We supply joint drives to a large robot manufacturer. For a main axis of its heavy six-axis arm we need a brushless servo motor with holding brake and resolver, 20,000 a year. Our customer reopens the price every January, so works cost must start below 450 euros and leave room to fall by 3% a year.

The motor must give 12 Nm at 3,000 rpm, 16 Nm steadily at standstill and 55 Nm for moments, with no forced air, at up to 40 °C. When its supply fails, the brake must hold 25 Nm. A fitter must still be able to turn the shaft from the rear with an ordinary spanner.

It bolts to a gear housing by an IEC 60072 FF215 flange: 180 mm spigot, four M12 bolts on 215 mm, put in from the motor's side. The gear hub is DIN 5480 N31 x 0.8 x 37 x 9H, from 10 to 48 mm ahead of the mounting face. It puts no side load on the shaft, but gear oil stands there.

The cabinet has a 600 V link, 14 A steady and 42 A peak, 24 V ±10% for the brake, a 7 V, 8 kHz resolver converter and an input for winding temperature. The harness has one power and one signal plug, both M23, which arrive from different sides on different arms.

Behind the mounting face there is room for 265 mm of length and 220 mm of width, and 155 mm from shaft line to the top of the connectors, without the harness plugs. Mass is limited to 26 kg. Protection is IP64. People can touch the casing, so they must be warned if it runs hot. We want 20,000 hours without servicing.

It will be built in our own electric motor works. We have no one to spare for shimming or setting gaps on the line, and our only spline hobs are 25 degree ones. A new one needs a good reason.

The designer's answer:

**1. What the cabinet and the arm ask of the winding**

55 Nm from 42 A needs at least 1.31 Nm/A. The 600 V link gives at most 600/√2 = 424 V between phases, which caps the constant near 2.3 Nm/A at 3,000 rpm. I aim for 1.6. That makes 10 A at 16 Nm and a back-voltage of 1.6 × 314/√3 = 290 V.

**2. Enough torque in a short body**

The rotor is 118.4 mm across its band and 60 mm long. Peak torque means a gap shear of 55/(2π × 0.0592² × 0.06) = 42 kPa. An induction rotor that reached 20 kPa would need about 125 mm of iron. The motor would grow from 240 to 305 mm behind the face, against 265. So the rotor carries magnets.

- There are eight poles and 36 slots. Their common multiple is 72, so cogging comes as 72 small pulls a turn; 24 slots would give 24 larger ones.
- Each phase has six coils of 20 turns, with a winding factor of 0.945. I estimate 0.95 T in the gap, or 1.71 mWb a pole. Then 1.5 × 4 × 120 × 0.945 × 0.00171 × √2 = 1.6 Nm/A.
- Two 1.12 mm wires in hand give 1.97 mm², or 5.1 A/mm² at 10 A.
- The 24 NdFeB tiles are glued to flats on the core. At 3,000 rpm each pulls with 0.021 × 314² × 0.056 = 116 N. A 0.4 mm glass band is the second hold, and leaves a running gap of 0.8 mm.

**3. No housing round the stack**

A stack shrunk into an aluminium tube would need another large casting, a long bore and one more joint for heat to cross. The price aim decides against it. The 54 mm band of square sheets is the outer wall itself, clamped between two shields by four M10 × 130 screws. Six round sheets at each end centre the shields with 0.04 mm of play.

A 30 mm square is cut out of each corner, so M12 bolts and their key pass along the body. Bonding varnish, sealant and paint close the stack. The varnish also insulates the sheets, so a spring pin round one tie screw earths the band to the rear shield, and a small pin at each end earths the end sheets.

**4. A brake gap that nobody sets**

I buy a permanent-magnet brake of 32 Nm, 1.28 times the need. It takes 22.5/24 = 0.94 A to open and closes when the supply fails.

The rear shield is 63 mm long, for the winding heads, the power connector's 28 mm foot and the wiring. A brake standing behind a shield of that length would make the motor 268 mm long. A dish 28 mm deep takes the brake in and keeps it to 240.

The 6206 rear bearing is the only axial reference. The brake's nose clamps its outer ring. The shaft nut clamps its inner ring through resolver rotor, spacer and brake hub. The 0.3 mm gap then follows from the parts. The price is that bearings must be bought sorted for width to 0.03 mm.

The 6208 front bearing slides against a 220 N wave spring, so the shaft can grow. An O-ring in its seat resists creep in the aluminium.

**5. Torque from the iron to the gear**

- Shaft: 42CrMo4. The 28.4 mm neck sees 16 × 55,000/(π × 28.4³) = 12 MPa.
- Core key: 55 Nm at 24 mm radius is 2,290 N. On 51 × 2 mm of flank that is 22 MPa, even without the shrink fit.
- Brake key: 32 Nm at 14 mm is 2,290 N. On 12 × 3 mm that is 64 MPa.
- Spline: DIN 5480 has 30 degree flanks. A shifted 25 degree hob gives teeth that enter the hub but bear on part of each flank. At 20,000 shafts a year the right hob is worth buying.
- Release: a 12 mm hexagon on the tail. Slipping the closed brake at 32 Nm puts 94 MPa into a 12 mm round, and takes 107 N on a 300 mm spanner. A plug undone by hand covers it.

**6. Keeping three phases apart**

The winding is single-layer, with its heads in three rings, so the phases are drawn in one after another. Liners, wedges, separators and tongues are DMD, a PET laminate for 155 °C. The tongues carry each separator down the coil sides to the liners. They number 96 a motor, which is the most handwork in this design.

**7. Two plugs from left, right or rear**

Bought M23 angle receptacles swivel, the power one through 330 degrees and the signal one through 220. Each can face either side or the rear; the signal one can't face the flange. With power to the rear and signal toward the power connector's side, the two plugs cross. On a pad level with the stack their axes would be only 20 mm apart, and an M23 plug is about 28 mm thick. So the power connector's pad stands 12 mm above the stack, which parts the axes by 32 mm and puts the connector's top at 96 + 12 + 40 = 148 mm, against 155. Silicone sleeves line the holes under both connectors, 36 mm long for power and 24 mm for signal. Winding, brake, resolver and temperature sensor each end in a latching inner plug, so the rear can be opened without splitting the motor. The power leads run round the dish to gain slack, and the earth lead has the most.

**8. How it is made**

- Shields, rear housing and cover: die-cast A380. The volume pays for the dies, and coring keeps most walls at 4 to 6 mm. Outside draft is 0.7 to 1.2 degrees. Turned faces carry 0.5 mm of stock.
- Front shield: bearing seat and stack seat are turned in one chucking, because the gap depends on both. In the rear shield they face opposite ways, so the second chucking must locate on the first.
- Sheets: stamped from 0.5 mm M400-50A.
- Shaft: turned, milled, hobbed, hardened at the drive end and ground on its seats.
- Plug and hub spacer: turned from bar.
- Insulation and labels: die-cut. Connector caps: moulded.
- Bought: bearings, brake, resolver, magnets, connectors, seals and fasteners.

**9. Order of assembly**

1. Bond and pin the stack, line the slots, draw in the phases one by one, each with its wedges and followed by its film, lace and impregnate.
2. Shrink the keyed core onto the shaft, add magnets and band, balance, press on the front bearing.
3. Fit O-ring, spring, dowel and rotor to the front shield.
4. Wire the rear shield and rear housing while they lie open, and set the rear bearing in its seat.
5. Plug in the phases and seat the stator on the rear shield.
6. Bring in the rotor on a guide fixture, a sleeve on its tail running in the rear bearing before the magnets meet the iron. Tighten the tie screws.
7. Add brake, spacer, gasket, rear housing, resolver and nut. Trim the resolver's angle in its slotted ears.
8. Close cover and plug, and press in the shaft seal over a sleeve.
9. Test, paint and label.

For service, cover, resolver, rear housing and brake come off in that order. The shaft seal is reached from the flange.

**10. Check against the brief**

- 12 Nm at 3,000 rpm: to be tested for heat. A phase has about 0.4 Ω when hot, so copper loses 3 × 8² × 0.4 = 77 W; iron adds an estimated 125 W and the open brake 22.5 W. The sides, 0.16 m², shed about 0.16 × 12 × 60 = 115 W at 60 K. The flange must carry the rest, about 110 W, into the gear housing. How warm that housing runs, and whether it can take this heat, we must ask the buyer.
- 16 Nm at standstill: 10 A of 14. Heat, 3 × 10² × 0.4 = 120 W and the brake's 22.5 W, to be tested. In the worst position one phase carries 14.1 A and takes 14.1² × 0.4 = 80 W of it.
- 55 Nm peak: about 37 A of 42 with saturation, to be tested.
- Brake: 32 Nm by rating against 25, but not shown hot. From 20 to 100 °C its magnet loses about 9% of its field, which could leave 32 × 0.91² = 26.5 Nm. The maker must state the torque at 100 °C; if it is short, the brake must grow. Opening over 24 V ±10% to be tested hot and cold.
- Release by spanner: met. Lifting a 25 Nm load against the closed brake takes 57 Nm, which is 190 N at 300 mm and 168 MPa in the hexagon, little for 42CrMo4.
- Flange: met in spigot, bolt circle and bolts, though its holes are 14 mm and the standard's 14.5. An M12 bolt at 40 kN puts 250 MPa under its 20 mm washer, which is high for A380, so the tightening torque must be proved. Holes of 14.5 mm would make it 40,000/(π/4 × (20² − 14.5²)) = 268 MPa, so before the front shield's die is ordered we ask the buyer: will 14 mm do?
- Gear hub: met with the new hob. Full teeth run from 9.5 to 48.5 mm, the hub from 10 to 48.
- Gear oil: to be tested. A bought FKM lip seal, 32 × 52 × 7 mm, keeps it out.
- Cabinet: met in voltages and for the resolver; the peak current and the brake's opening are to be tested, as above. Harness: met for plugs that arrive from left, right or rear, even where they cross. The connectors are M23, but their pin layout isn't given, nor is the sensor type that the cabinet reads. Ours is a KTY84-130, so both questions go to the buyer.
- Room: met. 240 mm long of 265, 192 wide of 220, 148 from shaft line to connector top of 155.
- Mass: met, 23 kg of 26.
- IP64: to be tested. Every joint has a seal or sealant.
- Touch warning: met. The casing may reach 40 + 60 = 100 °C, and a blank yellow label wouldn't say so. Three labels sit on the band, top and both sides, with the hot-surface sign cut through their film. The black paint shows in the cuts, so there is no print to wear off.
- 20,000 hours: to be tested. Bearings are greased for life; heat and the wear of the shaft seal decide.
- No shimming or gap setting: not shown yet. No step calls for it, but the brake's nose pinches the bearing's outer ring by only 0.04 mm, and the bearing's width may use up 0.03 of that. The last 0.01 is too little for the seat's depth and the nose's height, so a higher nose or a spring ring must be worked out before release. So must the spread of the 0.3 mm gap, with the bearing's axial play.
- Works cost: not costed. It must be added up against the 450 euros before any die is ordered. The bare stack, the die castings and the standard bearings serve it; the tongues work against it and are the first place to look for the yearly 3%.

design.py (build123d, millimetres) builds the pieces and their assembly, and ends with product, the parts list, where each made piece names the folder of its shop programs. Its other words: bodies: what moves as one, the first standing still; joins: how the copies of a body hold; joints: a tree, each at 0 in the pose drawn; after: joints that move first; holds_by: the pair that keeps a setting, or hand, or load; stops: copies that meet at the end of a range; cables: drawn only; order: each copy with the way it comes from, and how far; show: about six seconds of the product at work; stands: false if it is held, hung or bolted down; mounted: what a wall, door or bench holds; bends: pressed aside as the other moves; part_of: the larger machine; in_place: wound, tied or threaded where it sits; yearly: how many are made in a year; spec: the ratings, loads, sizes and flows of such a product; drives: what moves each axis. Part 1 of 3:

FILE: design.py
"""Brushless servo motor for a main axis of a heavy robot: shaft height 100, eight poles, holding brake, resolver.

Round pieces are built about their own Z, which points to the drive end; their Y points to the connector side.
Stations are measured along the shaft from the flange face, positive toward the spline.
"""
from math import acos, atan2, cos, degrees, hypot, pi, radians, sin, sqrt, tan

from build123d import *


# ---- Body
HALF = 96  # half the width over the flats
RECESS, RECESS_R, RIDGE_R = 66, 10, 7  # corner recesses that clear the flange bolts
FRONT_L, BAND_L, REAR_L, HOUSING_L, COVER_L = 48, 54, 63, 41, 16
BAND_AT = -FRONT_L
REAR_AT = BAND_AT - BAND_L
REAR_FACE_AT = REAR_AT - REAR_L
HOUSING_AT = REAR_FACE_AT
COVER_AT = HOUSING_AT - HOUSING_L
END_AT = COVER_AT - COVER_L

# ---- Die casting and fits
STOCK, BORE_STOCK = 0.5, 0.4
DRAFT_OUT, DRAFT_IN, DRAFT_PIN = 0.7, 1.3, 1.5
DRAFT_SHORT = 3
WALL = 5
LEAD_IN = 0.5
RAMP_L, RAMP_ANGLE = 2, 20  # lead-in that an O-ring rides over, ISO 3601-2
PILOT_PLAY, HOUSING_PLAY, COVER_PLAY = 0.04, 0.08, 0.16
BEARING_FIT = 0.01  # k5 on the shaft, H6 in the shields

# ---- Flange, IEC 60072 FF215
FLANGE_D, EAR_T, EAR_R, EAR_BLEND = 240, 12, 5, 1
SPIGOT_D, SPIGOT_H = 180, 4
BOLT_CIRCLE, BOLT_HOLE, BOLT_WALL = 215, 14, 4  # for M12 socket screws
BOLT_SEAT_D, BOLT_SEAT_DEPTH = 20.2, 0.3  # spot face for a washer ISO 7092, on which 40 kN are 250 MPa
EAR_RIM, EAR_POCKET, EAR_FLOOR = 3.5, 7.5, 11.5  # the ears are cored out from the flange face

# ---- Shields
SEAM_STEP = 0.5  # the rear shield stands this far under the stack
CAVITY_R, TIE_BOSS_R, DOWEL_BOSS_R = HALF - WALL, 8.5, 7.5
SEAT_D, SEAT_L = 184, 3.5  # centring seat for the stack
TIE_XY, TIE_D, TIE_L, TIE_HOLE = (-54, 85), 10, 130, 11
TIE_NOTCH_R, TIE_NOTCH_L, TIE_NOTCH_OPEN = 10.5, 10, 90
TIE_THREAD, TIE_DRILLED = 26, 31
DOWEL_XY, DOWEL_D, DOWEL_L, DOWEL_HOLE_L = (-58, -88), 8, 60, 9  # keys the stack to the flange; the rear shield's face keeps it in
EARTH_PIN, EARTH_PIN_DRILLED = (13, 65, 1.2), 13  # a spring sleeve round one tie screw; it bites into the band's sheets and the earthed rear shield, and keys them
FRONT_WEB, RIB_T, RIB_H, RIBS = 6, 3, 11, 8
SEAL = (32, 52, 7)  # DIN 3760
SEAL_AT, SEAL_BOSS_AT, THROAT_D = -8.5, -1, 44
FRONT_BEARING, FRONT_BEARING_AT = (40, 80, 18), -32  # 6208
SPRING_AT, FRONT_HUB_AT = -11.5, -34
CREEP_GROOVE_AT, CREEP_GROOVE_DEPTH = -24, 1.7  # its O-ring keeps the floating outer ring from creeping
REAR_BEARING = (30, 62, 16)  # 6206
DISH_DEPTH, DISH_R, DISH_FACE_R = 28, 65, 62  # the brake stands in this dish
BRAKE_AT = REAR_FACE_AT + DISH_DEPTH
BRAKE_NOSE, RING_PINCH = 2, 0.04  # the nose clamps the rear bearing's outer ring; the bearings come sorted for width to 0.03
REAR_BEARING_AT = BRAKE_AT + BRAKE_NOSE
REAR_SHOULDER_D, REAR_SHOULDER_T = 55, 4
PAD_FROM, PAD_TO, POWER_PAD = 16, 48, HALF + 12  # level pad under the power connector, so high that its plug passes over the signal plug
PAD_POCKET = (22, 7, 20)  # the pad is cored out from the front, above the stack
GROMMET_XY, GROMMET_HOLE, GROMMET_BORE, SENSOR_TAIL_D = (0, 56), 8, 5, 3  # for the temperature sensor's tail
PASSAGE_ANGLE, PASSAGE_D, PASSAGE_AT = 100, 12, -148  # through the dish's wall, for the brake leads
EARTH_XY, EARTH_BOSS_H = (-78, -24), 14

# ---- Rear housing, cover and plug
HOUSING_HALF, HOUSING_FLAT, HOUSING_VEE, HOUSING_R = 77, 38, 54, 6
HOUSING_SPIGOT_D, COVER_SPIGOT_D, JOINT_SPIGOT_L, SPIGOT_LEAD_IN = 142, 138, 7, 1
CORD, GROOVE_W, GROOVE_DEPTH, COVER_GROOVE_AT = 2, 2.8, 1.55, 2.3  # O-ring grooves
GASKET_GROOVE, GASKET_INSET, GASKET_ROUND_SCREW = (2, 1.15), 3, 5  # the housing's gasket is a cord in a groove, so that the faces meet metal to metal
HOUSING_WALL, HOUSING_BOSS_R, HOUSING_WEB, COVER_WALL = 6.3, 7, 4, 4
COVER_CORES = (((-69.5, 34), 8.5), ((-71.5, 23), 5.5), ((-72.5, 15), 4), ((-61.5, 43), 4.5), ((-27, 70.5), 6), ((-19.5, 72), 4.5), ((-13, 72.5), 3.5), ((-45, 60), 4))  # place and size in each quarter
HOUSING_SCREW_XY, HOUSING_SCREW_L = (-69.5, 34), 45
HOUSING_NOTCH_R, HOUSING_NOTCH_L, HOUSING_NOTCH_OPEN = 7, 7, 55
COVER_SCREW_XY, COVER_SCREW_L, COVER_SINK_D, COVER_SINK_L = (-37, 66), 20, 9.2, 5.5
WINDOW_XY, WINDOW = (-6, 51), (26, 17)  # for the signal leads and the sensor's plug
PLUG_D, PLUG_RIM_D, PLUG_RIM_L, PLUG_L = 30.5, 32.5, 4, 18
RIM_GROOVE_AT, RIM_GROOVE_W, RIM_GROOVE_DEPTH = 2.2, 1, 0.5
PLUG_THREAD, PLUG_PITCH, PLUG_THREAD_L, PLUG_BORE = 25, 1, 6.5, 18
PLUG_NECK_D, PLUG_NECK_L, PLUG_SEAT_D, PLUG_BOSS_L = 23.4, 2.2, 26, 6.5  # squeezes its O-ring 13 %, so that fingers undo the plug
SMALL_CORD = 1.5

SHEET_T, END_SHEETS = 0.5, 6
BAND_SHEETS = round(BAND_L / SHEET_T)
IRON_L = BAND_L + 2 * END_SHEETS * SHEET_T
IRON_AT = REAR_AT - END_SHEETS * SHEET_T
BORE_D, SLOTS = 120, 36
SLOT_MOUTH, SLOT_NECK, SLOT_CENTRE, SLOT_R = 2.8, 61.5, 76.5, 3.9
SLOT_PITCH = 360 / SLOTS
CLEAT_R, CLEAT_ANGLE, CLEAT, CLEAT_PROUD = 88.5, 45, (3, 16, 0.6), 1  # a spring pin at each end earths the end sheets to the band
FILM_T, LINER_CUFF = 0.25, 3
WEDGE_T, WEDGE_CENTRE, WEDGE_TO = 0.35, 63.6, 67  # a U that seats on the tooth tips and laps the liner's legs by 3.6
COILS = ((1, 5), (10, 14), (15, 18), (19, 23), (28, 32), (33, 36))  # slots of one phase
PHASE_SHIFT = 12  # slots from phase to phase; U lies in the outer tier, 2, and W in the inner, 0
TIER_R, TIER_W, HEAD_FROM, HEAD_TO, HEAD_R = 63, 7, 9.5, 20, 3  # winding heads in three tiers
COIL_FOOT, COIL_NECK, NECK_TOP = ((62.5, 1.9), (79, 2.7)), (9, 5.6), 9.1  # a coil's side slopes from the slot into its own tier, below the heads
TONGUE_ARC = 8.2  # of the film that lies on each such slope
TIER_PITCH = TIER_W + FILM_T
HEAD_OUT = TIER_R + 2 * TIER_PITCH + TIER_W
SEPARATOR_W, SEPARATOR_GAP = HEAD_TO - HEAD_FROM, 1
LACINGS, LACING_ARC, SENSOR_ANGLE, STAR_ANGLE = 12, 1.5, 49, 122
LACING_ANGLES = [(k + 0.5) * 360 / LACINGS for k in range(LACINGS)]

# ---- Rotor
POLES, TILES, AIR_GAP, ROVING_T = 8, 3, 0.8, 0.4
MAGNET_W, MAGNET_SEAT, CORE_D, CORE_BORE = 36, 54, 116, 48
MAGNET_R = BORE_D / 2 - AIR_GAP - ROVING_T
LIGHT_CIRCLE, LIGHT_D = 74, 16
CORE_KEY, CORE_KEYWAY_DEPTH, CORE_NOTCH = (5, 5, 56), 3, (5.1, 2.3)  # DIN 6885 A; it sets a pole in line with the resolver's key
CORE_SHRINK = 0.08  # more than a punched bore varies; its 0.17 % of strain just yields the soft sheet

# ---- Shaft
TIP_AT, SPLINE_AT, TIP_CHAMFER = 50, 9.5, 1.5
SPLINE_SIZE, SPLINE_M, SPLINE_Z, SPLINE_ANGLE, SPLINE_PLAY = 31, 0.8, 37, 30, 0.03  # DIN 5480 W31 x 0.8 x 37 x 8f, for a hub N31 x 0.8 x 37 x 9H
SPLINE_SHIFT = (SPLINE_SIZE - SPLINE_M * (SPLINE_Z + 1.1)) / 2
SPLINE_D, SPLINE_ROOT_D = SPLINE_SIZE - 0.2 * SPLINE_M, SPLINE_M * (SPLINE_Z - 2 * 0.84) + 2 * SPLINE_SHIFT
SPLINE_TOOTH = pi * SPLINE_M / 2 + 2 * SPLINE_SHIFT * tan(radians(SPLINE_ANGLE)) - SPLINE_PLAY
NECK_D, NECK_AT, JOURNAL_AT, COLLAR_D, WAIST_D = 28.4, 7.5, -13, 52, 38
CONE_AT, TRACK_AT = 2, -2.5  # leads the seal's lip onto its track, DIN 3760
HUB_SEAT_D, KEY, KEYWAY_DEPTH, KEY_AT = 28, (8, 7, 20), 4, BRAKE_AT - 26  # DIN 6885 A
NUT_THREAD, NUT_PITCH, NUT_D, NUT_L = 15, 1, 25, 5  # KM2
LOCK_T, TAB_W, TAB_FLOOR = 1, 4, 6  # lock washer MB2, and the groove for its tab
RESOLVER_KEY, RESOLVER_KEYWAY_DEPTH = (4, 4, 12), 2.5  # DIN 6885 A
HEX_AF, HEX_D, HEX_AT, TAIL_AT = 12, 13.6, -216, -230  # for a socket spanner that frees the arm

# ---- Brake and resolver
BRAKE_D, BRAKE_L, POLE_L, ARMATURE_T, BRAKE_STROKE, BRAKE_SPRING_T = 100, 41, 28, 6, 0.3, 0.8
BRAKE_CIRCLE, BRAKE_EAR_T, BRAKE_SCREW_L, RIVET_CIRCLE = 110, 6, 16, 68
HUB_END_AT = BRAKE_AT - BRAKE_L
SPACER_D, SPACER_L = 36, 4  # through it the shaft nut clamps the brake's hub and the rear bearing's inner ring
RESOLVER_D, RESOLVER_L, RESOLVER_BORE, RESOLVER_GAP_D = 52.4, 26, 17, 33
RESOLVER_AT, RESOLVER_CIRCLE, RESOLVER_EAR_T, RESOLVER_HUB_L = HUB_END_AT - SPACER_L, 64, 1.5, 11
NUT_AT = RESOLVER_AT - RESOLVER_L

# ---- M23 angle connectors
POWER_AT, POWER_SIDE, POWER_SWIVEL, POWER_REACH = -139.5, 32, 4, 42
SIGNAL_AT, SIGNAL_SIDE, SIGNAL_SWIVEL, SIGNAL_REACH = -190.5, -22, 24, 38
POWER_TURNS, SIGNAL_TURNS = (-229, 101), (-220, 0)  # 330 degrees between its own stops; until the cap nears the rear shield
SIGNAL_PAD = 76  # milled flat under the signal connector
FOOT_W, FOOT_T, FOOT_PITCH, FOOT_SCREW_L = 28, 3, 22.6, 8
FOOT_THREAD, FOOT_DRILLED, FOOT_RIB_W, FOOT_RIB_DEPTH = 6, 7, 6.6, 9.8  # the screw holes lie outside the O-ring, so they end blind: in the power connector's pad, and in two ribs under the signal connector
STUB_D, STUB_H, LEAD_HOLE = 20, 14, 16
LEAD_HOLE_L, POWER_HOLE_L, SLEEVE_BORE = 10, POWER_PAD - HALF + 10, 14  # a sleeve lines each hole, so that the swivelling leads meet no edge
ELBOW_D, ELBOW_H, SKIRT_AT, SNOUT_D, SNOUT_H = 26, 40, 5.5, 23, 24.5
INSERT_D, INSERT_AT, INSERT_L, CONTACT_L = 19, 16, 11, 22
CAP_D, CAP_L, CAP_WALL, CAP_GRIP = 27.5, 20, 1.8, 0.5
CAP_BEAD_D, CAP_BEAD_L = 28.5, 1.5

# ---- Inner plugs and their sockets: poles, pitch, length, height of the socket, height of the plug above it
PHASE_PLUG, BRAKE_PLUG, RESOLVER_PLUG, SENSOR_PLUG = (3, 5, 12, 12, 7), (2, 3, 8, 12, 7), (6, 2, 5.5, 6, 3.5), (2, 2, 5.5, 6, 3.5)
PHASE_SEAT, BRAKE_SEAT, RESOLVER_SEAT, SENSOR_SEAT = (81, 300, -1), (57.5, 113, 1), (51, 132, 1), (51, 55, -1)  # radius, angle, and the way round in which the plug's leads leave
SOCKET_EAR, SOCKET_EAR_T, SOCKET_SCREW_L, PHASE_PAD_H = 7, 2, 6, 10

# ---- Labels, of self-adhesive film
LABEL_T = 0.2
PLATE, PLATE_AT, PLATE_SIDE = (37, 48), -127.5, -22
WARNING_SIDE, WARNING_AT = 28, -77
WARNING_FACES = (0, 90, -90)  # top, near side, and the far side
NOTICE_D, NOTICE_AT = 21, -18


# ======================================================================== Sketches and helpers
def polar(radius, angle):
    return radius * cos(radians(angle)), radius * sin(radians(angle))


def pinwheel(point):
    """Four places, a quarter turn apart."""
    x, y = point
    return [(x, y), (-y, x), (-x, -y), (y, -x)]


def circle_of(diameter, count, first=0):
    return [polar(diameter / 2, first + 360 * k / count) for k in range(count)]


def lean(length, angle):
    """What a draft takes over a length."""
    return length * tan(radians(angle))


def outline(corners, plane=Plane.XY):
    """A polygon of (u, v) corners; a third number rounds that corner."""
    points = [corner[:2] for corner in corners]
    clockwise = sum(a[0] * b[1] - a[1] * b[0] for a, b in zip(points, points[1:] + points[:1])) < 0
    with BuildSketch(plane) as sketch:
        Polygon(*(points[::-1] if clockwise else points), align=None)
        for u, v, *radius in corners:
            if radius:
                fillet(sketch.vertices().sort_by_distance((u, v, 0))[0], radius[0])
    return sketch.sketch


def half_section(*corners):
    """(radius, z) corners, to be revolved about Z."""
    return outline(corners, Plane.XZ)


def ring_section(inner_d, outer_d, z0, z1):
    return half_section((inner_d / 2, z0), (outer_d / 2, z0), (outer_d / 2, z1), (inner_d / 2, z1))


def bore_section(diameter, mouth, floor, lead_in=LEAD_IN, angle=45):
    """A bore with a lead-in at its mouth, clear for 1 mm outside it."""
    r, out, flare = diameter / 2, 1 if mouth > floor else -1, lean(lead_in, angle)
    return half_section((0, mouth + out), (r + flare, mouth + out), (r + flare, mouth), (r, mouth - out * lead_in), (r, floor), (0, floor))


def drafted(sketch, wide_at, narrow_at, angle, edge=0):
    """A sketch drawn out along Z with draft; edge rounds its narrow end."""
    with BuildPart() as prism:
        extrude(sketch, abs(narrow_at - wide_at), dir=(0, 0, 1))
        draft(prism.faces().filter_by(Plane.XY, reverse=True), Plane.XY, angle)
        if edge:
            fillet(prism.edges().group_by(Axis.Z)[-1], edge)
    return Pos(0, 0, wide_at) * (prism.part if narrow_at > wide_at else prism.part.mirror(Plane.XY))


def taper_pins(places, diameter, wide_at, narrow_at, angle=DRAFT_PIN, edge=0):
    """Bosses, or the holes that core pins leave."""
    tip = (diameter / 2 - lean(abs(narrow_at - wide_at), angle), narrow_at)
    with BuildPart() as pin:
        revolve(half_section((0, wide_at), (diameter / 2, wide_at), (*tip, edge) if edge else tip, (0, narrow_at)), Axis.Z)
    return [Pos(*place) * pin.part for place in places]


TAP_DRILL = {3: 2.5, 4: 3.3, 5: 4.2, 6: 5, 10: 8.5}
DRILL_POINT = 140


def blind_holes(places, mouth, way, diameter, length, drill, drilled):
    """Tapped or reamed holes along Z: full size for length, then the drill's size and its point."""
    point = drill / 2 / tan(radians(DRILL_POINT / 2))
    steps = [(0, -1), (diameter / 2, -1), (diameter / 2, length), (drill / 2, length), (drill / 2, drilled), (0, drilled + point)]
    with BuildPart() as hole:
        revolve(half_section(*[(r, mouth + way * depth) for r, depth in steps]), Axis.Z)
    return [Pos(*place) * hole.part for place in places]


def through_holes(places, diameter, z0, z1):
    return [Pos(*place, (z0 + z1) / 2) * Solid.make_cylinder(diameter / 2, abs(z1 - z0), Plane.XY.offset(-abs(z1 - z0) / 2)) for place in places]


def body_corners(inset=0):
    """The square with recessed corners that the stack and both shields share."""
    half, wall = HALF - inset, RECESS - inset
    corner = [((half, wall), RIDGE_R - inset), ((wall, wall), RECESS_R + inset), ((wall, half), RIDGE_R - inset)]
    return [(*pinwheel(point)[k], radius) for k in range(4) for point, radius in corner]


def housing_corners(inset=0):
    """The square with shallow vee corners that the rear housing and the cover share."""
    slope = atan2(HOUSING_HALF - HOUSING_VEE, HOUSING_VEE - HOUSING_FLAT)
    half, flat, vee = HOUSING_HALF - inset, HOUSING_FLAT - inset * tan(slope / 2), HOUSING_VEE - inset / (sin(slope) + cos(slope))
    return [(*pinwheel(point)[k], HOUSING_R) for k in range(4) for point in ((half, flat), (vee, vee), (flat, half))]


def with_bosses(room, bosses, blend):
    """The inside of a wall, less the bosses (place, radius) that stand in its ridges."""
    with BuildSketch() as sketch:
        add(room)
        for place, radius in bosses:
            with Locations(place):
                Circle(radius, mode=Mode.SUBTRACT)
        fillet([v for v in sketch.vertices() if any(abs(hypot(v.X - x, v.Y - y) - radius) < 1e-4 for (x, y), radius in bosses)], blend)
    return sketch.sketch


def cavity_outline(*more_bosses):
    """The inside of both shields."""
    room = outline([(x, y, RECESS_R + 1 if radius > RECESS_R else WALL) for x, y, radius in body_corners(WALL)])
    return with_bosses(room, [*((place, TIE_BOSS_R) for place in pinwheel(TIE_XY)), *more_bosses], 3)


def housing_inside(inset, boss_r, blend):
    return with_bosses(outline(housing_corners(inset)), [(place, boss_r) for place in pinwheel(HOUSING_SCREW_XY)], blend)


def gasket_way():
    """Along the middle of the housing's wall, and inside its screws."""
    return housing_inside(GASKET_INSET, GASKET_ROUND_SCREW, HOUSING_R).wire()


def ear_pockets():
    """Two at each flange bolt."""
    with BuildSketch() as sketch:
        Rectangle(2 * (HALF - EAR_RIM), 2 * (HALF - EAR_RIM))
        Circle(FLANGE_D / 2 - EAR_RIM, mode=Mode.INTERSECT)
        Circle(SPIGOT_D / 2 + EAR_RIM + 0.5, mode=Mode.SUBTRACT)
        with PolarLocations(BOLT_CIRCLE / 2, 4, 45):
            Rectangle(2 * BOLT_HOLE + WALL, 2 * BOLT_WALL, mode=Mode.SUBTRACT)
            with Locations((WALL, 0)):
                SlotCenterToCenter(2 * WALL, BOLT_HOLE + 2 * BOLT_WALL, mode=Mode.SUBTRACT)
        fillet(sketch.vertices(), 1.5)
    return sketch.faces()


def notches(place, radius, opening, mouth, floor):
    """Four pockets for screw heads, each open toward its ridge of the body; opening is the angle between their flanks."""
    x, y = place
    far, apex = 25, (x + radius / tan(radians(opening / 2)), y - radius)
    u, v = polar(1.5 * far, 180 - opening)
    pocket = outline([(*apex, radius), (x - far, apex[1]), (x - far, apex[1] + v), (apex[0] + u, apex[1] + v)])
    return [Rot(0, 0, 90 * k) * drafted(pocket, mouth, floor, DRAFT_SHORT, 0.8) for k in range(4)]


def spigot_cut(diameter, face):
    """What the lathe takes off a rear face and its spigot, with the lead-in."""
    r, end, tip = diameter / 2, face - JOINT_SPIGOT_L, diameter / 2 - lean(SPIGOT_LEAD_IN, RAMP_ANGLE)
    return half_section((2 * HALF, face), (r, face), (r, end + SPIGOT_LEAD_IN), (tip, end), (tip, end - 1), (2 * HALF, end - 1))


def keyway_seat(floor, station):
    """The floor of a keyway in the shaft; its X lies along the shaft."""
    return Plane((0, floor, station), x_dir=(0, 0, 1), z_dir=(0, 1, 0))


def socket_screw(seat, plug):
    """Where a socket's ear is screwed down."""
    radius, angle, way = seat
    (x, y), (u, v) = polar(radius, angle), polar(way * (plug[2] + SOCKET_EAR) / 2, angle + 90)
    return x + u, y + v


def connector_seat(side, height, station):
    """Where a connector's foot stands, in a casting's coordinates."""
    return Plane((side, height, station), x_dir=(0, 0, 1), z_dir=(0, 1, 0))


def foot_ribs(side, height, floor, station):
    """Inside the wall under a connector, from the floor to past its screws."""
    with BuildSketch() as rib:
        with Locations((0, height - FOOT_RIB_DEPTH)):
            RectangleRounded(FOOT_RIB_W, FOOT_RIB_DEPTH - 1.5, 2, align=(Align.CENTER, Align.MIN))
    return [Pos(side + way * FOOT_PITCH / 2, 0) * drafted(rib.sketch, floor - 1, station + FOOT_PITCH / 2 + 4, DRAFT_IN, 0.8) for way in (1, -1)]


FOOT_SCREWS = pinwheel((FOOT_PITCH / 2, FOOT_PITCH / 2))
BRAKE_SCREWS = circle_of(BRAKE_CIRCLE, 4, 45)
RESOLVER_SCREWS = circle_of(RESOLVER_CIRCLE, 3, 30)
FLANGE_BOLTS = circle_of(BOLT_CIRCLE, 4, 45)
PASSAGE_XY, CLEAT_XY = polar(DISH_R + WALL / 2, PASSAGE_ANGLE), polar(CLEAT_R, CLEAT_ANGLE)
PHASE_SCREW, BRAKE_SOCKET_SCREW = socket_screw(PHASE_SEAT, PHASE_PLUG), socket_screw(BRAKE_SEAT, BRAKE_PLUG)
SIGNAL_SOCKET_SCREWS = [socket_screw(RESOLVER_SEAT, RESOLVER_PLUG), socket_screw(SENSOR_SEAT, SENSOR_PLUG)]


# ======================================================================== Castings
def front_shield_casting():
    """Origin on the flange face."""
    rear, floor = -FRONT_L - STOCK, -FRONT_WEB
    seal_r, seat_r, spigot_r = SEAL[1] / 2, FRONT_BEARING[1] / 2, SPIGOT_D / 2
    hub_r = seat_r + WALL
    with BuildSketch() as flange:
        Rectangle(2 * HALF, 2 * HALF)
        Circle(FLANGE_D / 2, mode=Mode.INTERSECT)
        fillet(flange.vertices(), EAR_R)
    with BuildPart() as shield:
        add(drafted(outline(body_corners()), STOCK, rear, DRAFT_OUT))
        revolve(ring_section(0, FLANGE_D + 20, -EAR_T, STOCK), Axis.Z)
        fillet(shield.faces().filter_by(Plane.XY).sort_by(Axis.Z)[1].inner_wires()[0].edges(), EAR_BLEND)
        add(drafted(flange.sketch, STOCK, rear, DRAFT_OUT), mode=Mode.INTERSECT)
        with BuildPart(mode=Mode.SUBTRACT):
            add(drafted(cavity_outline((DOWEL_XY, DOWEL_BOSS_R)), rear, floor, DRAFT_IN, 1.2))
            revolve(half_section((CAVITY_R - 0.3, floor + 1), (CAVITY_R + 0.2, -EAR_FLOOR, 1), (FLANGE_D / 2, -EAR_FLOOR), (FLANGE_D / 2, floor + 1)), Axis.Z, mode=Mode.SUBTRACT)
        add([drafted(pocket, STOCK, -EAR_POCKET, DRAFT_SHORT, 0.8) for pocket in ear_pockets()], mode=Mode.SUBTRACT)
        # Bearing hub and its ribs
        revolve(half_section((0, floor + 1), (hub_r + 4, floor + 1), (hub_r + 4, floor - 0.1), (hub_r + 0.8, floor - 0.1, 2), (hub_r, FRONT_HUB_AT, 1.5), (0, FRONT_HUB_AT)), Axis.Z)
        rib = outline([(hub_r - 2, -RIB_T / 2 - 0.4), (CAVITY_R + 1.5, -RIB_T / 2 - 0.4), (CAVITY_R + 1.5, RIB_T / 2 + 0.4), (hub_r - 2, RIB_T / 2 + 0.4)])
        with PolarLocations(0, RIBS):
            add(drafted(rib, floor + 1, floor - RIB_H, 2, 1))
        # Spigot, and the recess that keeps the wall even round the seal
        revolve(half_section((0, 0), (spigot_r + STOCK + 0.25, 0), (spigot_r + STOCK, SPIGOT_H + STOCK), (0, SPIGOT_H + STOCK)), Axis.Z)
        revolve(half_section((0, SPIGOT_H + 1), (spigot_r - WALL + 0.2, SPIGOT_H + 1), (spigot_r - WALL - 0.2, SEAL_BOSS_AT, 1.5), (hub_r - 1, SEAL_BOSS_AT, 2), (seat_r + 1, floor - 1, 2),
                             (seal_r + WALL + 0.4, floor - 1, 2), (seal_r + WALL, SEAL_BOSS_AT, 1), (0, SEAL_BOSS_AT)), Axis.Z, mode=Mode.SUBTRACT)
        # Cored seats and holes
        add(taper_pins([(0, 0)], 2 * (seal_r - BORE_STOCK), SEAL_BOSS_AT, SEAL_AT + STOCK, DRAFT_SHORT, 0.8), mode=Mode.SUBTRACT)
        add(taper_pins([(0, 0)], 2 * (seat_r - BORE_STOCK), FRONT_HUB_AT, SPRING_AT - STOCK, DRAFT_IN, 0.8), mode=Mode.SUBTRACT)
        add(taper_pins([(0, 0)], THROAT_D, SPRING_AT - 1, SEAL_AT + 1, DRAFT_SHORT), mode=Mode.SUBTRACT)
        add(taper_pins(FLANGE_BOLTS, BOLT_HOLE + 2 * lean(EAR_T + STOCK, 2), STOCK, -EAR_T, 2), mode=Mode.SUBTRACT)
        add(taper_pins(pinwheel(TIE_XY), TAP_DRILL[TIE_D] - 0.4, rear, -EAR_FLOOR, edge=1), mode=Mode.SUBTRACT)
        add(taper_pins([DOWEL_XY], DOWEL_D - 0.6, rear, -EAR_FLOOR, edge=1), mode=Mode.SUBTRACT)
    return shield.part


def make_front_shield():
    spigot_r = SPIGOT_D / 2
    with BuildPart() as shield:
        add(front_shield_casting())
        # Stack side, turned in one chucking
        revolve(ring_section(0, 4 * HALF, -FRONT_L - 1, -FRONT_L), Axis.Z, mode=Mode.SUBTRACT)
        revolve(bore_section(SEAT_D, -FRONT_L, -FRONT_L + SEAT_L), Axis.Z, mode=Mode.SUBTRACT)
        revolve(bore_section(FRONT_BEARING[1] + BEARING_FIT, FRONT_HUB_AT, SPRING_AT, 1), Axis.Z, mode=Mode.SUBTRACT)
        revolve(ring_section(0, FRONT_BEARING[1] + 2 * CREEP_GROOVE_DEPTH, CREEP_GROOVE_AT, CREEP_GROOVE_AT + GROOVE_W), Axis.Z, mode=Mode.SUBTRACT)
        # Flange face, spigot and seal bore
        revolve(half_section((2 * HALF, 0), (spigot_r, 0), (spigot_r, SPIGOT_H - LEAD_IN), (spigot_r - LEAD_IN, SPIGOT_H), (0, SPIGOT_H), (0, SPIGOT_H + 1), (2 * HALF, SPIGOT_H + 1)), Axis.Z, mode=Mode.SUBTRACT)
        revolve(bore_section(SEAL[1], SEAL_BOSS_AT, SEAL_AT), Axis.Z, mode=Mode.SUBTRACT)
        add(blind_holes(pinwheel(TIE_XY), -FRONT_L, 1, TIE_D, TIE_THREAD, TAP_DRILL[TIE_D], TIE_DRILLED), mode=Mode.SUBTRACT)
        add(blind_holes([DOWEL_XY], -FRONT_L, 1, DOWEL_D, DOWEL_HOLE_L, DOWEL_D - 0.2, DOWEL_HOLE_L + 2), mode=Mode.SUBTRACT)
        add(through_holes(FLANGE_BOLTS, BOLT_SEAT_D, -FRONT_L, BOLT_SEAT_DEPTH - EAR_T), mode=Mode.SUBTRACT)
    return shield.part


DISH_AT = BRAKE_AT - REAR_AT  # in the rear shield's coordinates
REAR_SEAT_AT = REAR_BEARING_AT + REAR_BEARING[2] - REAR_AT
REAR_FLOOR = -REAR_L + WALL
EARTH_AT, PHASE_PAD_AT = REAR_FLOOR + EARTH_BOSS_H, REAR_FLOOR + PHASE_PAD_H
HOUSING_THREAD, HOUSING_DRILLED = 14, 17
EARTH_THREAD, EARTH_DRILLED, EARTH_SCREW_L = 10, 12, 10
BRAKE_BOSS_L = 10


def rear_shield_casting():
    """Origin on the face that meets the stack."""
    rear, dish, front = -REAR_L - STOCK, DISH_AT - STOCK, DISH_AT + WALL
    seat_r, ring_r, end = REAR_BEARING[1] / 2, HOUSING_SPIGOT_D / 2 + STOCK, -REAR_L - JOINT_SPIGOT_L - STOCK
    hub_r, hub_end, wall_r = seat_r + WALL, REAR_SEAT_AT + REAR_SHOULDER_T, DISH_R + WALL
    shelf = -REAR_L + TIE_NOTCH_L + 4
    pad = outline([(PAD_FROM, HALF - 4), (PAD_TO, HALF - 4), (PAD_TO, POWER_PAD + 1.2), (PAD_FROM, POWER_PAD + 1.2)])
    with BuildSketch() as pad_pocket:
        with Locations((POWER_SIDE, HALF + 4)):
            RectangleRounded(*PAD_POCKET[:2], 2.5)
    with BuildSketch() as boss:
        SlotCenterPoint([0.9 * v for v in HOUSING_SCREW_XY], HOUSING_SCREW_XY, 9)
        with Locations(HOUSING_SCREW_XY):
            Circle(6.4)
        fillet(boss.vertices().sort_by_distance((*HOUSING_SCREW_XY, 0))[:2], 3)
    with BuildSketch() as socket_pad:
        SlotCenterPoint(polar(PHASE_SEAT[0] + 3, PHASE_SEAT[1] - 3), PHASE_SCREW, SOCKET_EAR + 2)
    with BuildPart() as shield:
        add(drafted(outline(body_corners(SEAM_STEP)), STOCK, rear, DRAFT_OUT))
        add(drafted(pad, STOCK, POWER_AT - REAR_AT - FOOT_W / 2 - 2, DRAFT_OUT))
        add(drafted(pad_pocket.sketch, STOCK, -PAD_POCKET[2], DRAFT_SHORT, 0.8), mode=Mode.SUBTRACT)
        with BuildPart(mode=Mode.SUBTRACT):
            add(drafted(cavity_outline(), STOCK, REAR_FLOOR, DRAFT_IN, 1.2))
            add(taper_pins(pinwheel(TIE_XY), 2 * TIE_NOTCH_R + 10, REAR_FLOOR - 1, shelf, DRAFT_SHORT, 2), mode=Mode.SUBTRACT)
        # Dish for the brake, with the bearing hub before it and the housing's spigot behind
        revolve(half_section((0, hub_end), (hub_r, hub_end, 1.5), (hub_r + 0.6, front, 2), (wall_r, front, 4), (wall_r + 0.8, REAR_FLOOR + 0.1, 2), (wall_r + 4, REAR_FLOOR + 0.1), (wall_r + 4, rear + 1),
                             (ring_r + 0.3, rear + 1), (ring_r, end), (0, end)), Axis.Z)
        add(taper_pins(BRAKE_SCREWS, 10.2, front - 1, DISH_AT + BRAKE_BOSS_L, DRAFT_SHORT, 1))
        with PolarLocations(0, 4):
            add(drafted(boss.sketch, REAR_FLOOR - 1, -REAR_L + HOUSING_DRILLED + 3, 2, 2))
        add(taper_pins([EARTH_XY], 10.6, REAR_FLOOR - 1, EARTH_AT + STOCK, 2))
        add(drafted(socket_pad.sketch, REAR_FLOOR - 1, PHASE_PAD_AT, DRAFT_SHORT, 0.8))
        revolve(half_section((0, dish), (DISH_R, dish, 1.5), (DISH_R + 1, end), (0, end)), Axis.Z, mode=Mode.SUBTRACT)
        add(notches(TIE_XY, TIE_NOTCH_R + 0.5, TIE_NOTCH_OPEN, rear, -REAR_L + TIE_NOTCH_L), mode=Mode.SUBTRACT)
        # Cored seat and holes
        add(taper_pins([(0, 0)], 2 * (seat_r - BORE_STOCK), dish, REAR_SEAT_AT - STOCK, DRAFT_PIN, 0.8), mode=Mode.SUBTRACT)
        add(taper_pins([(0, 0)], REAR_SHOULDER_D, REAR_SEAT_AT - 1, hub_end, DRAFT_SHORT), mode=Mode.SUBTRACT)
        add(taper_pins(pinwheel(TIE_XY), TIE_HOLE - 0.4, STOCK, -REAR_L + TIE_NOTCH_L, DRAFT_IN), mode=Mode.SUBTRACT)
        add(taper_pins(pinwheel(HOUSING_SCREW_XY), TAP_DRILL[6] - 0.4, rear, -REAR_L + HOUSING_DRILLED - 2, 2.4, 0.8), mode=Mode.SUBTRACT)
    return shield.part


def make_rear_shield():
    with BuildPart() as shield:
        add(rear_shield_casting())
        # Brake side, turned in one chucking
        revolve(spigot_cut(HOUSING_SPIGOT_D - HOUSING_PLAY, -REAR_L), Axis.Z, mode=Mode.SUBTRACT)
        revolve(ring_section(0, 4 * HALF, -REAR_L - JOINT_SPIGOT_L - 1, -REAR_L - JOINT_SPIGOT_L), Axis.Z, mode=Mode.SUBTRACT)
        revolve(ring_section(0, 2 * DISH_FACE_R, DISH_AT - 1, DISH_AT), Axis.Z, mode=Mode.SUBTRACT)
        revolve(bore_section(REAR_BEARING[1] + BEARING_FIT, DISH_AT, REAR_SEAT_AT), Axis.Z, mode=Mode.SUBTRACT)
        with BuildSketch(Plane.XY.offset(-REAR_L)):
            add(Face(gasket_way().offset_2d(GASKET_GROOVE[0] / 2), [gasket_way().offset_2d(-GASKET_GROOVE[0] / 2)]))
        extrude(amount=GASKET_GROOVE[1], mode=Mode.SUBTRACT)
        # Stack side
        revolve(ring_section(0, 4 * HALF, 0, 1), Axis.Z, mode=Mode.SUBTRACT)
        revolve(bore_section(SEAT_D, 0, -SEAT_L), Axis.Z, mode=Mode.SUBTRACT)
        add(through_holes(pinwheel(TIE_XY), TIE_HOLE, -REAR_L, 1), mode=Mode.SUBTRACT)
        add(through_holes(BRAKE_SCREWS, 5, DISH_AT - 1, 0), mode=Mode.SUBTRACT)
        add(through_holes([GROMMET_XY], GROMMET_HOLE, DISH_AT - 1, 0), mode=Mode.SUBTRACT)
        add(through_holes([BRAKE_SOCKET_SCREW], 3, DISH_AT - 1, 0), mode=Mode.SUBTRACT)
        add(through_holes([PASSAGE_XY], PASSAGE_D, PASSAGE_AT - REAR_AT, 0), mode=Mode.SUBTRACT)
        add(blind_holes([PHASE_SCREW], PHASE_PAD_AT, -1, 3, FOOT_THREAD, TAP_DRILL[3], FOOT_DRILLED), mode=Mode.SUBTRACT)
        add(blind_holes([TIE_XY], 0, -1, EARTH_PIN[0], EARTH_PIN_DRILLED - 1, EARTH_PIN[0], EARTH_PIN_DRILLED), mode=Mode.SUBTRACT)
        add(through_holes([EARTH_XY], 12, EARTH_AT, EARTH_AT + 1), mode=Mode.SUBTRACT)
        add(blind_holes([EARTH_XY], EARTH_AT, -1, 5, EARTH_THREAD, TAP_DRILL[5], EARTH_DRILLED), mode=Mode.SUBTRACT)
        add(blind_holes(pinwheel(HOUSING_SCREW_XY), -REAR_L, 1, 6, HOUSING_THREAD, TAP_DRILL[6], HOUSING_DRILLED), mode=Mode.SUBTRACT)
        # Connector pad
        with BuildSketch(connector_seat(POWER_SIDE, POWER_PAD, POWER_AT - REAR_AT)):
            Rectangle(3 * REAR_L, 2 * HALF)
        extrude(amount=2, mode=Mode.SUBTRACT)
        with BuildSketch(connector_seat(POWER_SIDE, POWER_PAD, POWER_AT - REAR_AT)):
            Circle(LEAD_HOLE / 2)
        extrude(amount=-POWER_HOLE_L, mode=Mode.SUBTRACT)
        with Locations(connector_seat(POWER_SIDE, POWER_PAD, POWER_AT - REAR_AT)):
            add(blind_holes(FOOT_SCREWS, 0, -1, 3, FOOT_THREAD, TAP_DRILL[3], FOOT_DRILLED), mode=Mode.SUBTRACT)
    return shield.part


HOUSING_FLOOR = -HOUSING_L + HOUSING_WEB
RESOLVER_FACE_R = 61  # turned face under the resolver's ears and the two sockets
COVER_THREAD, COVER_DRILLED = 11.5, 14
FLAT_W, FLAT_R = FOOT_W + 4, 7


def rear_housing_casting():
    """Origin on the face that meets the rear shield."""
    rear, end = -HOUSING_L - STOCK, -HOUSING_L - JOINT_SPIGOT_L
    ring_r, hub_r, hub_end = COVER_SPIGOT_D / 2 + STOCK, RESOLVER_D / 2 + 4, -HOUSING_L + RESOLVER_HUB_L
    with BuildSketch() as window:
        with Locations(WINDOW_XY):
            RectangleRounded(*WINDOW, 5)
    with BuildPart() as housing:
        add(drafted(outline(housing_corners(-0.3)), STOCK, rear, 0.8))
        with BuildPart(mode=Mode.SUBTRACT):
            add(drafted(housing_inside(HOUSING_WALL, HOUSING_BOSS_R, 3), STOCK, HOUSING_FLOOR, DRAFT_PIN, 1.2))
            add(taper_pins(pinwheel(HOUSING_SCREW_XY), 2 * HOUSING_NOTCH_R + 8, HOUSING_FLOOR - 1, -HOUSING_L + HOUSING_NOTCH_L + 4, DRAFT_SHORT, 2), mode=Mode.SUBTRACT)
            add(taper_pins(pinwheel(COVER_SCREW_XY), 11, HOUSING_FLOOR - 1, -HOUSING_L + COVER_DRILLED + 3, DRAFT_SHORT, 2), mode=Mode.SUBTRACT)
        add(foot_ribs(SIGNAL_SIDE, SIGNAL_PAD, HOUSING_FLOOR, SIGNAL_AT - HOUSING_AT))
        # Resolver hub and the cover's spigot
        revolve(half_section((0, hub_end), (hub_r, hub_end, 1), (hub_r + 0.4, HOUSING_FLOOR + 0.1, 1.5), (hub_r + 3, HOUSING_FLOOR + 0.1), (hub_r + 3, rear + 1), (0, rear + 1)), Axis.Z)
        add(taper_pins(RESOLVER_SCREWS, 10, HOUSING_FLOOR - 1, hub_end - 1, DRAFT_SHORT, 1))
        revolve(half_section((ring_r + 0.3, rear + 1), (ring_r, end), (ring_r - 5, end, 1), (ring_r - 5.4, rear - 0.1, 1), (ring_r - 7, rear - 0.1), (ring_r - 7, rear + 1)), Axis.Z)
        add(notches(HOUSING_SCREW_XY, HOUSING_NOTCH_R, HOUSING_NOTCH_OPEN, rear, -HOUSING_L + HOUSING_NOTCH_L), mode=Mode.SUBTRACT)
        # Cored seat, window and holes
        add(taper_pins([(0, 0)], RESOLVER_D - 2 * BORE_STOCK, rear, hub_end, 2), mode=Mode.SUBTRACT)
        add(drafted(window.sketch, rear, HOUSING_FLOOR + 1, 5), mode=Mode.SUBTRACT)
        add(taper_pins(pinwheel(HOUSING_SCREW_XY), 6.3, STOCK, -HOUSING_L + HOUSING_NOTCH_L, 1.5), mode=Mode.SUBTRACT)
        add(taper_pins(pinwheel(COVER_SCREW_XY), TAP_DRILL[5] - 0.3, rear, -HOUSING_L + COVER_DRILLED - 1, 2.4, 0.8), mode=Mode.SUBTRACT)
    return housing.part


def make_rear_housing():
    with BuildPart() as housing:
        add(rear_housing_casting())
        revolve(ring_section(0, 4 * HALF, 0, 1), Axis.Z, mode=Mode.SUBTRACT)
        revolve(bore_section(HOUSING_SPIGOT_D, 0, -JOINT_SPIGOT_L - 0.5), Axis.Z, mode=Mode.SUBTRACT)
        revolve(spigot_cut(COVER_SPIGOT_D - COVER_PLAY, -HOUSING_L), Axis.Z, mode=Mode.SUBTRACT)
        revolve(ring_section(COVER_SPIGOT_D - 2 * GROOVE_DEPTH, COVER_SPIGOT_D + 1, -HOUSING_L - COVER_GROOVE_AT - GROOVE_W, -HOUSING_L - COVER_GROOVE_AT), Axis.Z, mode=Mode.SUBTRACT)
        revolve(ring_section(0, 2 * RESOLVER_FACE_R, -HOUSING_L - 1, -HOUSING_L), Axis.Z, mode=Mode.SUBTRACT)
        revolve(bore_section(RESOLVER_D, -HOUSING_L, -HOUSING_L + RESOLVER_HUB_L + 1), Axis.Z, mode=Mode.SUBTRACT)
        add(through_holes(pinwheel(HOUSING_SCREW_XY), 6.6, -HOUSING_L, 1), mode=Mode.SUBTRACT)
        add(through_holes(RESOLVER_SCREWS, 4, -HOUSING_L - 1, 0), mode=Mode.SUBTRACT)
        add(through_holes(SIGNAL_SOCKET_SCREWS, 3, -HOUSING_L - 1, 0), mode=Mode.SUBTRACT)
        add(blind_holes(pinwheel(COVER_SCREW_XY), -HOUSING_L, 1, 5, COVER_THREAD, TAP_DRILL[5], COVER_DRILLED), mode=Mode.SUBTRACT)
        # Connector seat
        with BuildSketch(connector_seat(SIGNAL_SIDE, SIGNAL_PAD, SIGNAL_AT - HOUSING_AT)):
            with Locations((-FLAT_W / 2, -FLAT_W / 2)):
                RectangleRounded(2 * FLAT_W, 2 * FLAT_W, FLAT_R)
        extrude(amount=3, mode=Mode.SUBTRACT)
        with BuildSketch(connector_seat(SIGNAL_SIDE, SIGNAL_PAD, SIGNAL_AT - HOUSING_AT)):
            Circle(LEAD_HOLE / 2)
        extrude(amount=-LEAD_HOLE_L, mode=Mode.SUBTRACT)
        with Locations(connector_seat(SIGNAL_SIDE, SIGNAL_PAD, SIGNAL_AT - HOUSING_AT)):
            add(blind_holes(FOOT_SCREWS, 0, -1, 3, FOOT_THREAD, TAP_DRILL[3], FOOT_DRILLED), mode=Mode.SUBTRACT)
    return housing.part


def cover_casting():
    """Origin on the face that meets the rear housing."""
    floor, boss_end, boss_r = -COVER_L + COVER_WALL, -COVER_L + PLUG_BOSS_L, PLUG_THREAD / 2 + 4.5
    with BuildPart() as cover:
        add(drafted(outline(housing_corners(0.2)), STOCK, -COVER_L, 1.2, 1.5))
        add(taper_pins([(0, 0)], COVER_SPIGOT_D - 2 * BORE_STOCK, STOCK, floor, DRAFT_SHORT, 2), mode=Mode.SUBTRACT)
        revolve(half_section((0, boss_end), (boss_r, boss_end, 1), (boss_r + 0.3, floor - 0.1, 1.2), (boss_r + 3, floor - 0.1), (boss_r + 3, floor - 1), (0, floor - 1)), Axis.Z)
        for place, diameter in COVER_CORES:
            add(taper_pins(pinwheel(place), diameter, STOCK, floor, DRAFT_SHORT, 0.8), mode=Mode.SUBTRACT)
        add(taper_pins([(0, 0)], PLUG_THREAD - PLUG_PITCH - 2 * BORE_STOCK, -COVER_L, boss_end, 3.5), mode=Mode.SUBTRACT)
        add(taper_pins(pinwheel(COVER_SCREW_XY), COVER_SINK_D + 0.6, -COVER_L, -COVER_L + COVER_SINK_L, 4), mode=Mode.SUBTRACT)
        add(taper_pins(pinwheel(COVER_SCREW_XY), 6.4, STOCK, -COVER_L + COVER_SINK_L, 2.5), mode=Mode.SUBTRACT)
    return cover.part


def make_cover():
    with BuildPart() as cover:
        add(cover_casting())
        revolve(ring_section(0, 4 * HALF, 0, 1), Axis.Z, mode=Mode.SUBTRACT)
        revolve(bore_section(COVER_SPIGOT_D, 0, -JOINT_SPIGOT_L - 0.5, RAMP_L, RAMP_ANGLE), Axis.Z, mode=Mode.SUBTRACT)
        revolve(ring_section(0, PLUG_THREAD, -COVER_L - 1, 0), Axis.Z, mode=Mode.SUBTRACT)
        revolve(bore_section(PLUG_SEAT_D, -COVER_L, -COVER_L + PLUG_NECK_L, 0.3), Axis.Z, mode=Mode.SUBTRACT)
    return cover.part


def make_plug():
    """Closes the cover over the release hexagon; it is turned by hand, and its O-ring's friction keeps it shut. Origin on its shoulder."""
    r, body_r, rim_r = PLUG_THREAD / 2, PLUG_D / 2, PLUG_RIM_D / 2
    rim, floor = -PLUG_L + PLUG_RIM_L, -PLUG_L + 3
    with BuildPart() as plug:
        revolve(half_section((0, -PLUG_L), (rim_r - 0.8, -PLUG_L), (rim_r, -PLUG_L + 0.8), (rim_r, rim), (body_r, rim), (body_r, 0), (PLUG_NECK_D / 2, 0), (PLUG_NECK_D / 2, PLUG_NECK_L),
                             (r, PLUG_NECK_L), (r, PLUG_THREAD_L - 0.7), (r - 0.7, PLUG_THREAD_L), (PLUG_BORE / 2, PLUG_THREAD_L), (PLUG_BORE / 2, floor), (0, floor)), Axis.Z)
        revolve(ring_section(PLUG_RIM_D - 2 * RIM_GROOVE_DEPTH, PLUG_RIM_D + 1, RIM_GROOVE_AT - PLUG_L, RIM_GROOVE_AT + RIM_GROOVE_W - PLUG_L), Axis.Z, mode=Mode.SUBTRACT)
    return plug.part


# ======================================================================== Stator
SLOT_TAPER = SLOT_PITCH / 2  # the teeth have parallel flanks


def slot_half_width(x, inset=0):
    return (x - SLOT_CENTRE) * tan(radians(SLOT_TAPER)) + (SLOT_R - inset) / cos(radians(SLOT_TAPER))


def slot_radius(centre, inset=0):
    """Of the circle about centre that touches both flanks."""
    return slot_half_width(centre, inset) * cos(radians(SLOT_TAPER))


def slot_sketch(start, inset=0, centre=SLOT_CENTRE):
    """The room of the slot that lies along X, from start to a round end about centre: the slot's bottom, or the wedge's back."""
    radius, half = slot_radius(centre, inset), slot_half_width(start, inset)
    dx, dy = polar(radius, 90 + SLOT_TAPER)
    with BuildSketch() as sketch:
        with BuildLine():
            Polyline((centre + dx, dy), (start, half), (start, -half), (centre + dx, -dy))
            ThreePointArc((centre + dx, -dy), (centre + (radius if centre > start else -radius), 0), (centre + dx, dy))
        make_face()
    return sketch.sketch


def bore_and_slots():
    """With the hole for the cleat pins, which all the sheets have too."""
    with BuildSketch() as sketch:
        Circle(BORE_D / 2)
        with PolarLocations(BORE_D / 2, SLOTS):
            Rectangle(4, SLOT_MOUTH)
        with PolarLocations(0, SLOTS):
            add(slot_sketch(SLOT_NECK))
        with Locations(CLEAT_XY):
            Circle(CLEAT[0] / 2)
    return sketch.sketch


def make_stator_sheet():
    with BuildPart() as sheet:
        with BuildSketch():
            add(outline(body_corners()))
            add(bore_and_slots(), mode=Mode.SUBTRACT)
            with Locations(pinwheel(TIE_XY)):
                Circle(TIE_HOLE / 2, mode=Mode.SUBTRACT)
            with Locations(DOWEL_XY):
                Circle((DOWEL_D + 0.1) / 2, mode=Mode.SUBTRACT)
            with Locations(TIE_XY):
                Circle(EARTH_PIN[0] / 2, mode=Mode.SUBTRACT)
        extrude(amount=SHEET_T)
    return sheet.part


def make_stator_end_sheet():
    """Round, so that six of them at each end of the stack centre a shield."""
    with BuildPart() as sheet:
        with BuildSketch():
            Circle((SEAT_D - PILOT_PLAY) / 2)
            add(bore_and_slots(), mode=Mode.SUBTRACT)
        extrude(amount=SHEET_T)
    return sheet.part


LINER_L = IRON_L + 2 * LINER_CUFF


def make_slot_liner():
    with BuildPart() as liner:
        with BuildSketch():
            add(slot_sketch(SLOT_NECK))
            add(slot_sketch(SLOT_NECK - 1, FILM_T), mode=Mode.SUBTRACT)
        extrude(amount=LINER_L / 2, both=True)
    return liner.part


def make_slot_wedge():
    """Closes the slot from inside the liner."""
    with BuildPart() as wedge:
        with BuildSketch():
            add(slot_sketch(WEDGE_TO, FILM_T, WEDGE_CENTRE))
            add(slot_sketch(WEDGE_TO + 1, FILM_T + WEDGE_T, WEDGE_CENTRE), mode=Mode.SUBTRACT)
        extrude(amount=LINER_L / 2, both=True)
    return wedge.part


def tier_middle(tier):
    return TIER_R + tier * TIER_PITCH + TIER_W / 2


def coil_neck(tier):
    """(radius, half width) of a coil side's inner and outer face, where it has reached its tier."""
    return [(tier_middle(tier) + way * COIL_NECK[1] / 2, COIL_NECK[0] / 2) for way in (-1, 1)]


def bundle_section(faces, z):
    (inner, narrow), (outer, wide) = faces
    return outline([(inner, -narrow, 1), (outer, -wide, 1), (outer, wide, 1), (inner, narrow, 1)], Plane.XY.offset(z))

def make_phase_winding(tier):
    """Six coils in series, whose heads lie in one tier. Origin in the middle of the iron."""
    inner = TIER_R + tier * TIER_PITCH
    middle, end = tier_middle(tier), IRON_L / 2
    overhang = degrees((COIL_NECK[0] / 2 + 1) / middle)
    head_section = half_section(*[(r, end + h, HEAD_R) for r, h in ((inner, HEAD_FROM), (inner + TIER_W, HEAD_FROM), (inner + TIER_W, HEAD_TO), (inner, HEAD_TO))])
    with BuildSketch() as wires:
        add(slot_sketch(WEDGE_TO, FILM_T))
        add(slot_sketch(WEDGE_TO, FILM_T + WEDGE_T, WEDGE_CENTRE))
    neck = bundle_section(coil_neck(tier), end + NECK_TOP)
    with BuildPart() as side:
        extrude(wires.sketch, end + LINER_CUFF, dir=(0, 0, 1))
        loft([bundle_section(COIL_FOOT, end + LINER_CUFF), neck], ruled=True)
        extrude(neck, HEAD_FROM + 2 - NECK_TOP, dir=(0, 0, 1))
        mirror(about=Plane.XY)
    with BuildPart() as phase:
        for go, back in COILS:
            with BuildPart(mode=Mode.PRIVATE) as head:
                revolve(head_section, Axis.Z, (back - go) * SLOT_PITCH + 2 * overhang)
                fillet([edge for face in head.faces().filter_by(GeomType.PLANE) if abs(face.normal_at().Z) < 0.5 for edge in face.edges()], HEAD_R - 0.5)
                mirror(about=Plane.XY)
            add(head.part, rotation=(0, 0, go * SLOT_PITCH - overhang))
            for slot in (go, back):
                add(side.part, rotation=(0, 0, slot * SLOT_PITCH))
        # The wire that runs on from coil to coil
        with BuildSketch(Plane.XZ.rotated((0, 0, COILS[1][0] * SLOT_PITCH))):
            with Locations((middle, -end - HEAD_TO + 4)):
                Circle(1.3)
        revolve(axis=Axis.Z, revolution_arc=(SLOTS + COILS[0][1] - COILS[1][0]) * SLOT_PITCH)
    return phase.part


def separator_radius(tier):
    return TIER_R + tier * TIER_PITCH + TIER_W


def make_phase_separator(tier):
    """A curled strip between the heads of two phases."""
    r = separator_radius(tier)
    with BuildPart() as separator:
        revolve(ring_section(2 * r, 2 * (r + FILM_T), 0, SEPARATOR_W), Axis.Z, 360 - SEPARATOR_GAP)
    return separator.part


TONGUES = ((2, 0), (1, 0), (1, 1), (0, 1))  # tier, and its inner (0) or outer (1) slope: all that face another phase's head


def tongue_slope(tier, outer):
    """(radius, height above the iron) of both ends of a coil side's slope."""
    return (COIL_FOOT[outer][0], LINER_CUFF), (coil_neck(tier)[outer][0], NECK_TOP)


def tongue_corners(tier, outer):
    (r0, h0), (r1, h1) = tongue_slope(tier, outer)
    length, foot, top = hypot(r1 - r0, h1 - h0), lean(r0, TONGUE_ARC / 2), lean(r1, TONGUE_ARC / 2)
    return [(0, -foot, 0.5), (length, -top, 0.5), (length, top, 0.5), (0, foot, 0.5)]


def make_separator_tongue(tier, outer):
    """Carries a separator on from under its edge down to a liner's cuff. It is cut apart from the strip, which can't be curled with its tongues folded"""
    with BuildPart() as tongue:
        extrude(outline(tongue_corners(tier, outer)), FILM_T, dir=(0, 0, 1))
    return tongue.part


def make_lacing():
    """One turn of tape round a winding head."""
    with BuildPart() as lacing:
        with BuildSketch(Plane.XZ):
            with Locations(((TIER_R + HEAD_OUT) / 2, 0)):
                RectangleRounded(HEAD_OUT - TIER_R + 0.8, HEAD_TO - HEAD_FROM + 0.8, HEAD_R + 0.4)
                RectangleRounded(HEAD_OUT - TIER_R, HEAD_TO - HEAD_FROM, HEAD_R, mode=Mode.SUBTRACT)
        revolve(axis=Axis.Z, revolution_arc=LACING_ARC)
    return lacing.part


def make_head_sleeve(tier, width, height, first, angle):
    """A sleeved part that lies on the back of a tier: the star joint, the temperature sensor's tip."""
    middle = tier_middle(tier)
    section = outline([(middle + r, -h, 1) for r, h in ((-width / 2, 0), (width / 2, 0), (width / 2, height), (-width / 2, height))], Plane.XZ.rotated((0, 0, first)))
    with BuildPart() as sleeve:
        revolve(section, Axis.Z, angle)
    return sleeve.part


HEAD_BACK = IRON_AT - HEAD_TO


def make_temperature_sensor():
    """Tip and tail lie in one double sleeve, which parts both leads from the winding and runs on through the grommet and the window. Origin behind the winding head."""
    (x, y), d = GROMMET_XY, SENSOR_TAIL_D
    with BuildPart() as sensor:
        add(make_head_sleeve(0, 5, d + 1, SENSOR_ANGLE, 11))
        with BuildLine() as way:
            FilletPolyline((x + 37, y, -d / 2 - 0.5), (x + 23, y, -d / 2 - 0.5), (x, y, 7), (x, y, COVER_AT - HEAD_BACK), radius=3 * d)
        with BuildSketch(Plane(way.line @ 0, z_dir=way.line % 0)):
            Circle(d / 2)
        sweep()
    return sensor.part


def make_spring_pin(d, length, wall):
    """Its free size is 0.3 to 0.6 more, and it is drawn a little into its hole."""
    r = d / 2 + 0.02
    with BuildPart() as pin:
        revolve(half_section((r - wall, 0), (r - wall / 2, 0), (r, wall), (r, length - wall), (r - wall / 2, length), (r - wall, length)), Axis.Z, 345)
    return pin.part


# ======================================================================== Rotor
def make_rotor_sheet():
    with BuildPart() as sheet:
        with BuildSketch():
            Circle(CORE_D / 2)
            Circle(CORE_BORE / 2, mode=Mode.SUBTRACT)
            with Locations((0, CORE_BORE / 2)):
                RectangleRounded(CORE_NOTCH[0], 2 * CORE_NOTCH[1], 0.3, mode=Mode.SUBTRACT)
            with PolarLocations(MAGNET_SEAT + 5, POLES):
                Rectangle(10, MAGNET_W + 0.2, mode=Mode.SUBTRACT)
            with PolarLocations(LIGHT_CIRCLE / 2, POLES):
                Circle(LIGHT_D / 2, mode=Mode.SUBTRACT)
        extrude(amount=SHEET_T)
    return sheet.part


def make_magnet():
    with BuildPart() as magnet:
        with BuildSketch():
            Circle(MAGNET_R)
            with Locations((MAGNET_SEAT + 5, 0)):
                Rectangle(10, MAGNET_W, mode=Mode.INTERSECT)
        extrude(amount=IRON_L / TILES)
    return magnet.part


def make_rotor_band():
    with BuildPart() as band:
        revolve(ring_section(2 * MAGNET_R, 2 * (MAGNET_R + ROVING_T), 0, IRON_L), Axis.Z)
    return band.part


def make_balance_putty():
    with BuildPart() as putty:
        revolve(half_section((0, 0), (4, 0), (4, 2.5, 2), (0, 2.5)), Axis.Z)
    return putty.part


CORE_AT, IRON_MIDDLE = IRON_AT + IRON_L, IRON_AT + IRON_L / 2
REAR_JOURNAL_AT = REAR_BEARING_AT + REAR_BEARING[2]
THREAD_AT, THREAD_RELIEF_D, THREAD_RELIEF_L = NUT_AT + 2, 13.4, 2
TAB_AT = NUT_AT + 0.5  # centre of the groove's round end
HUB_SEAT_AT = HUB_END_AT + 1  # the seat ends inside the hub, so that the spacer bears on the hub alone
KEYWAYS = ((KEY, HUB_SEAT_D / 2 - KEYWAY_DEPTH, KEY_AT), (CORE_KEY, CORE_BORE / 2 - CORE_KEYWAY_DEPTH, IRON_MIDDLE),
           (RESOLVER_KEY, RESOLVER_BORE / 2 - RESOLVER_KEYWAY_DEPTH, RESOLVER_AT - 2 - RESOLVER_KEY[2] / 2))  # key, floor, station
CENTRE_D, TAIL_CENTRE_D = 6, 4  # centre holes
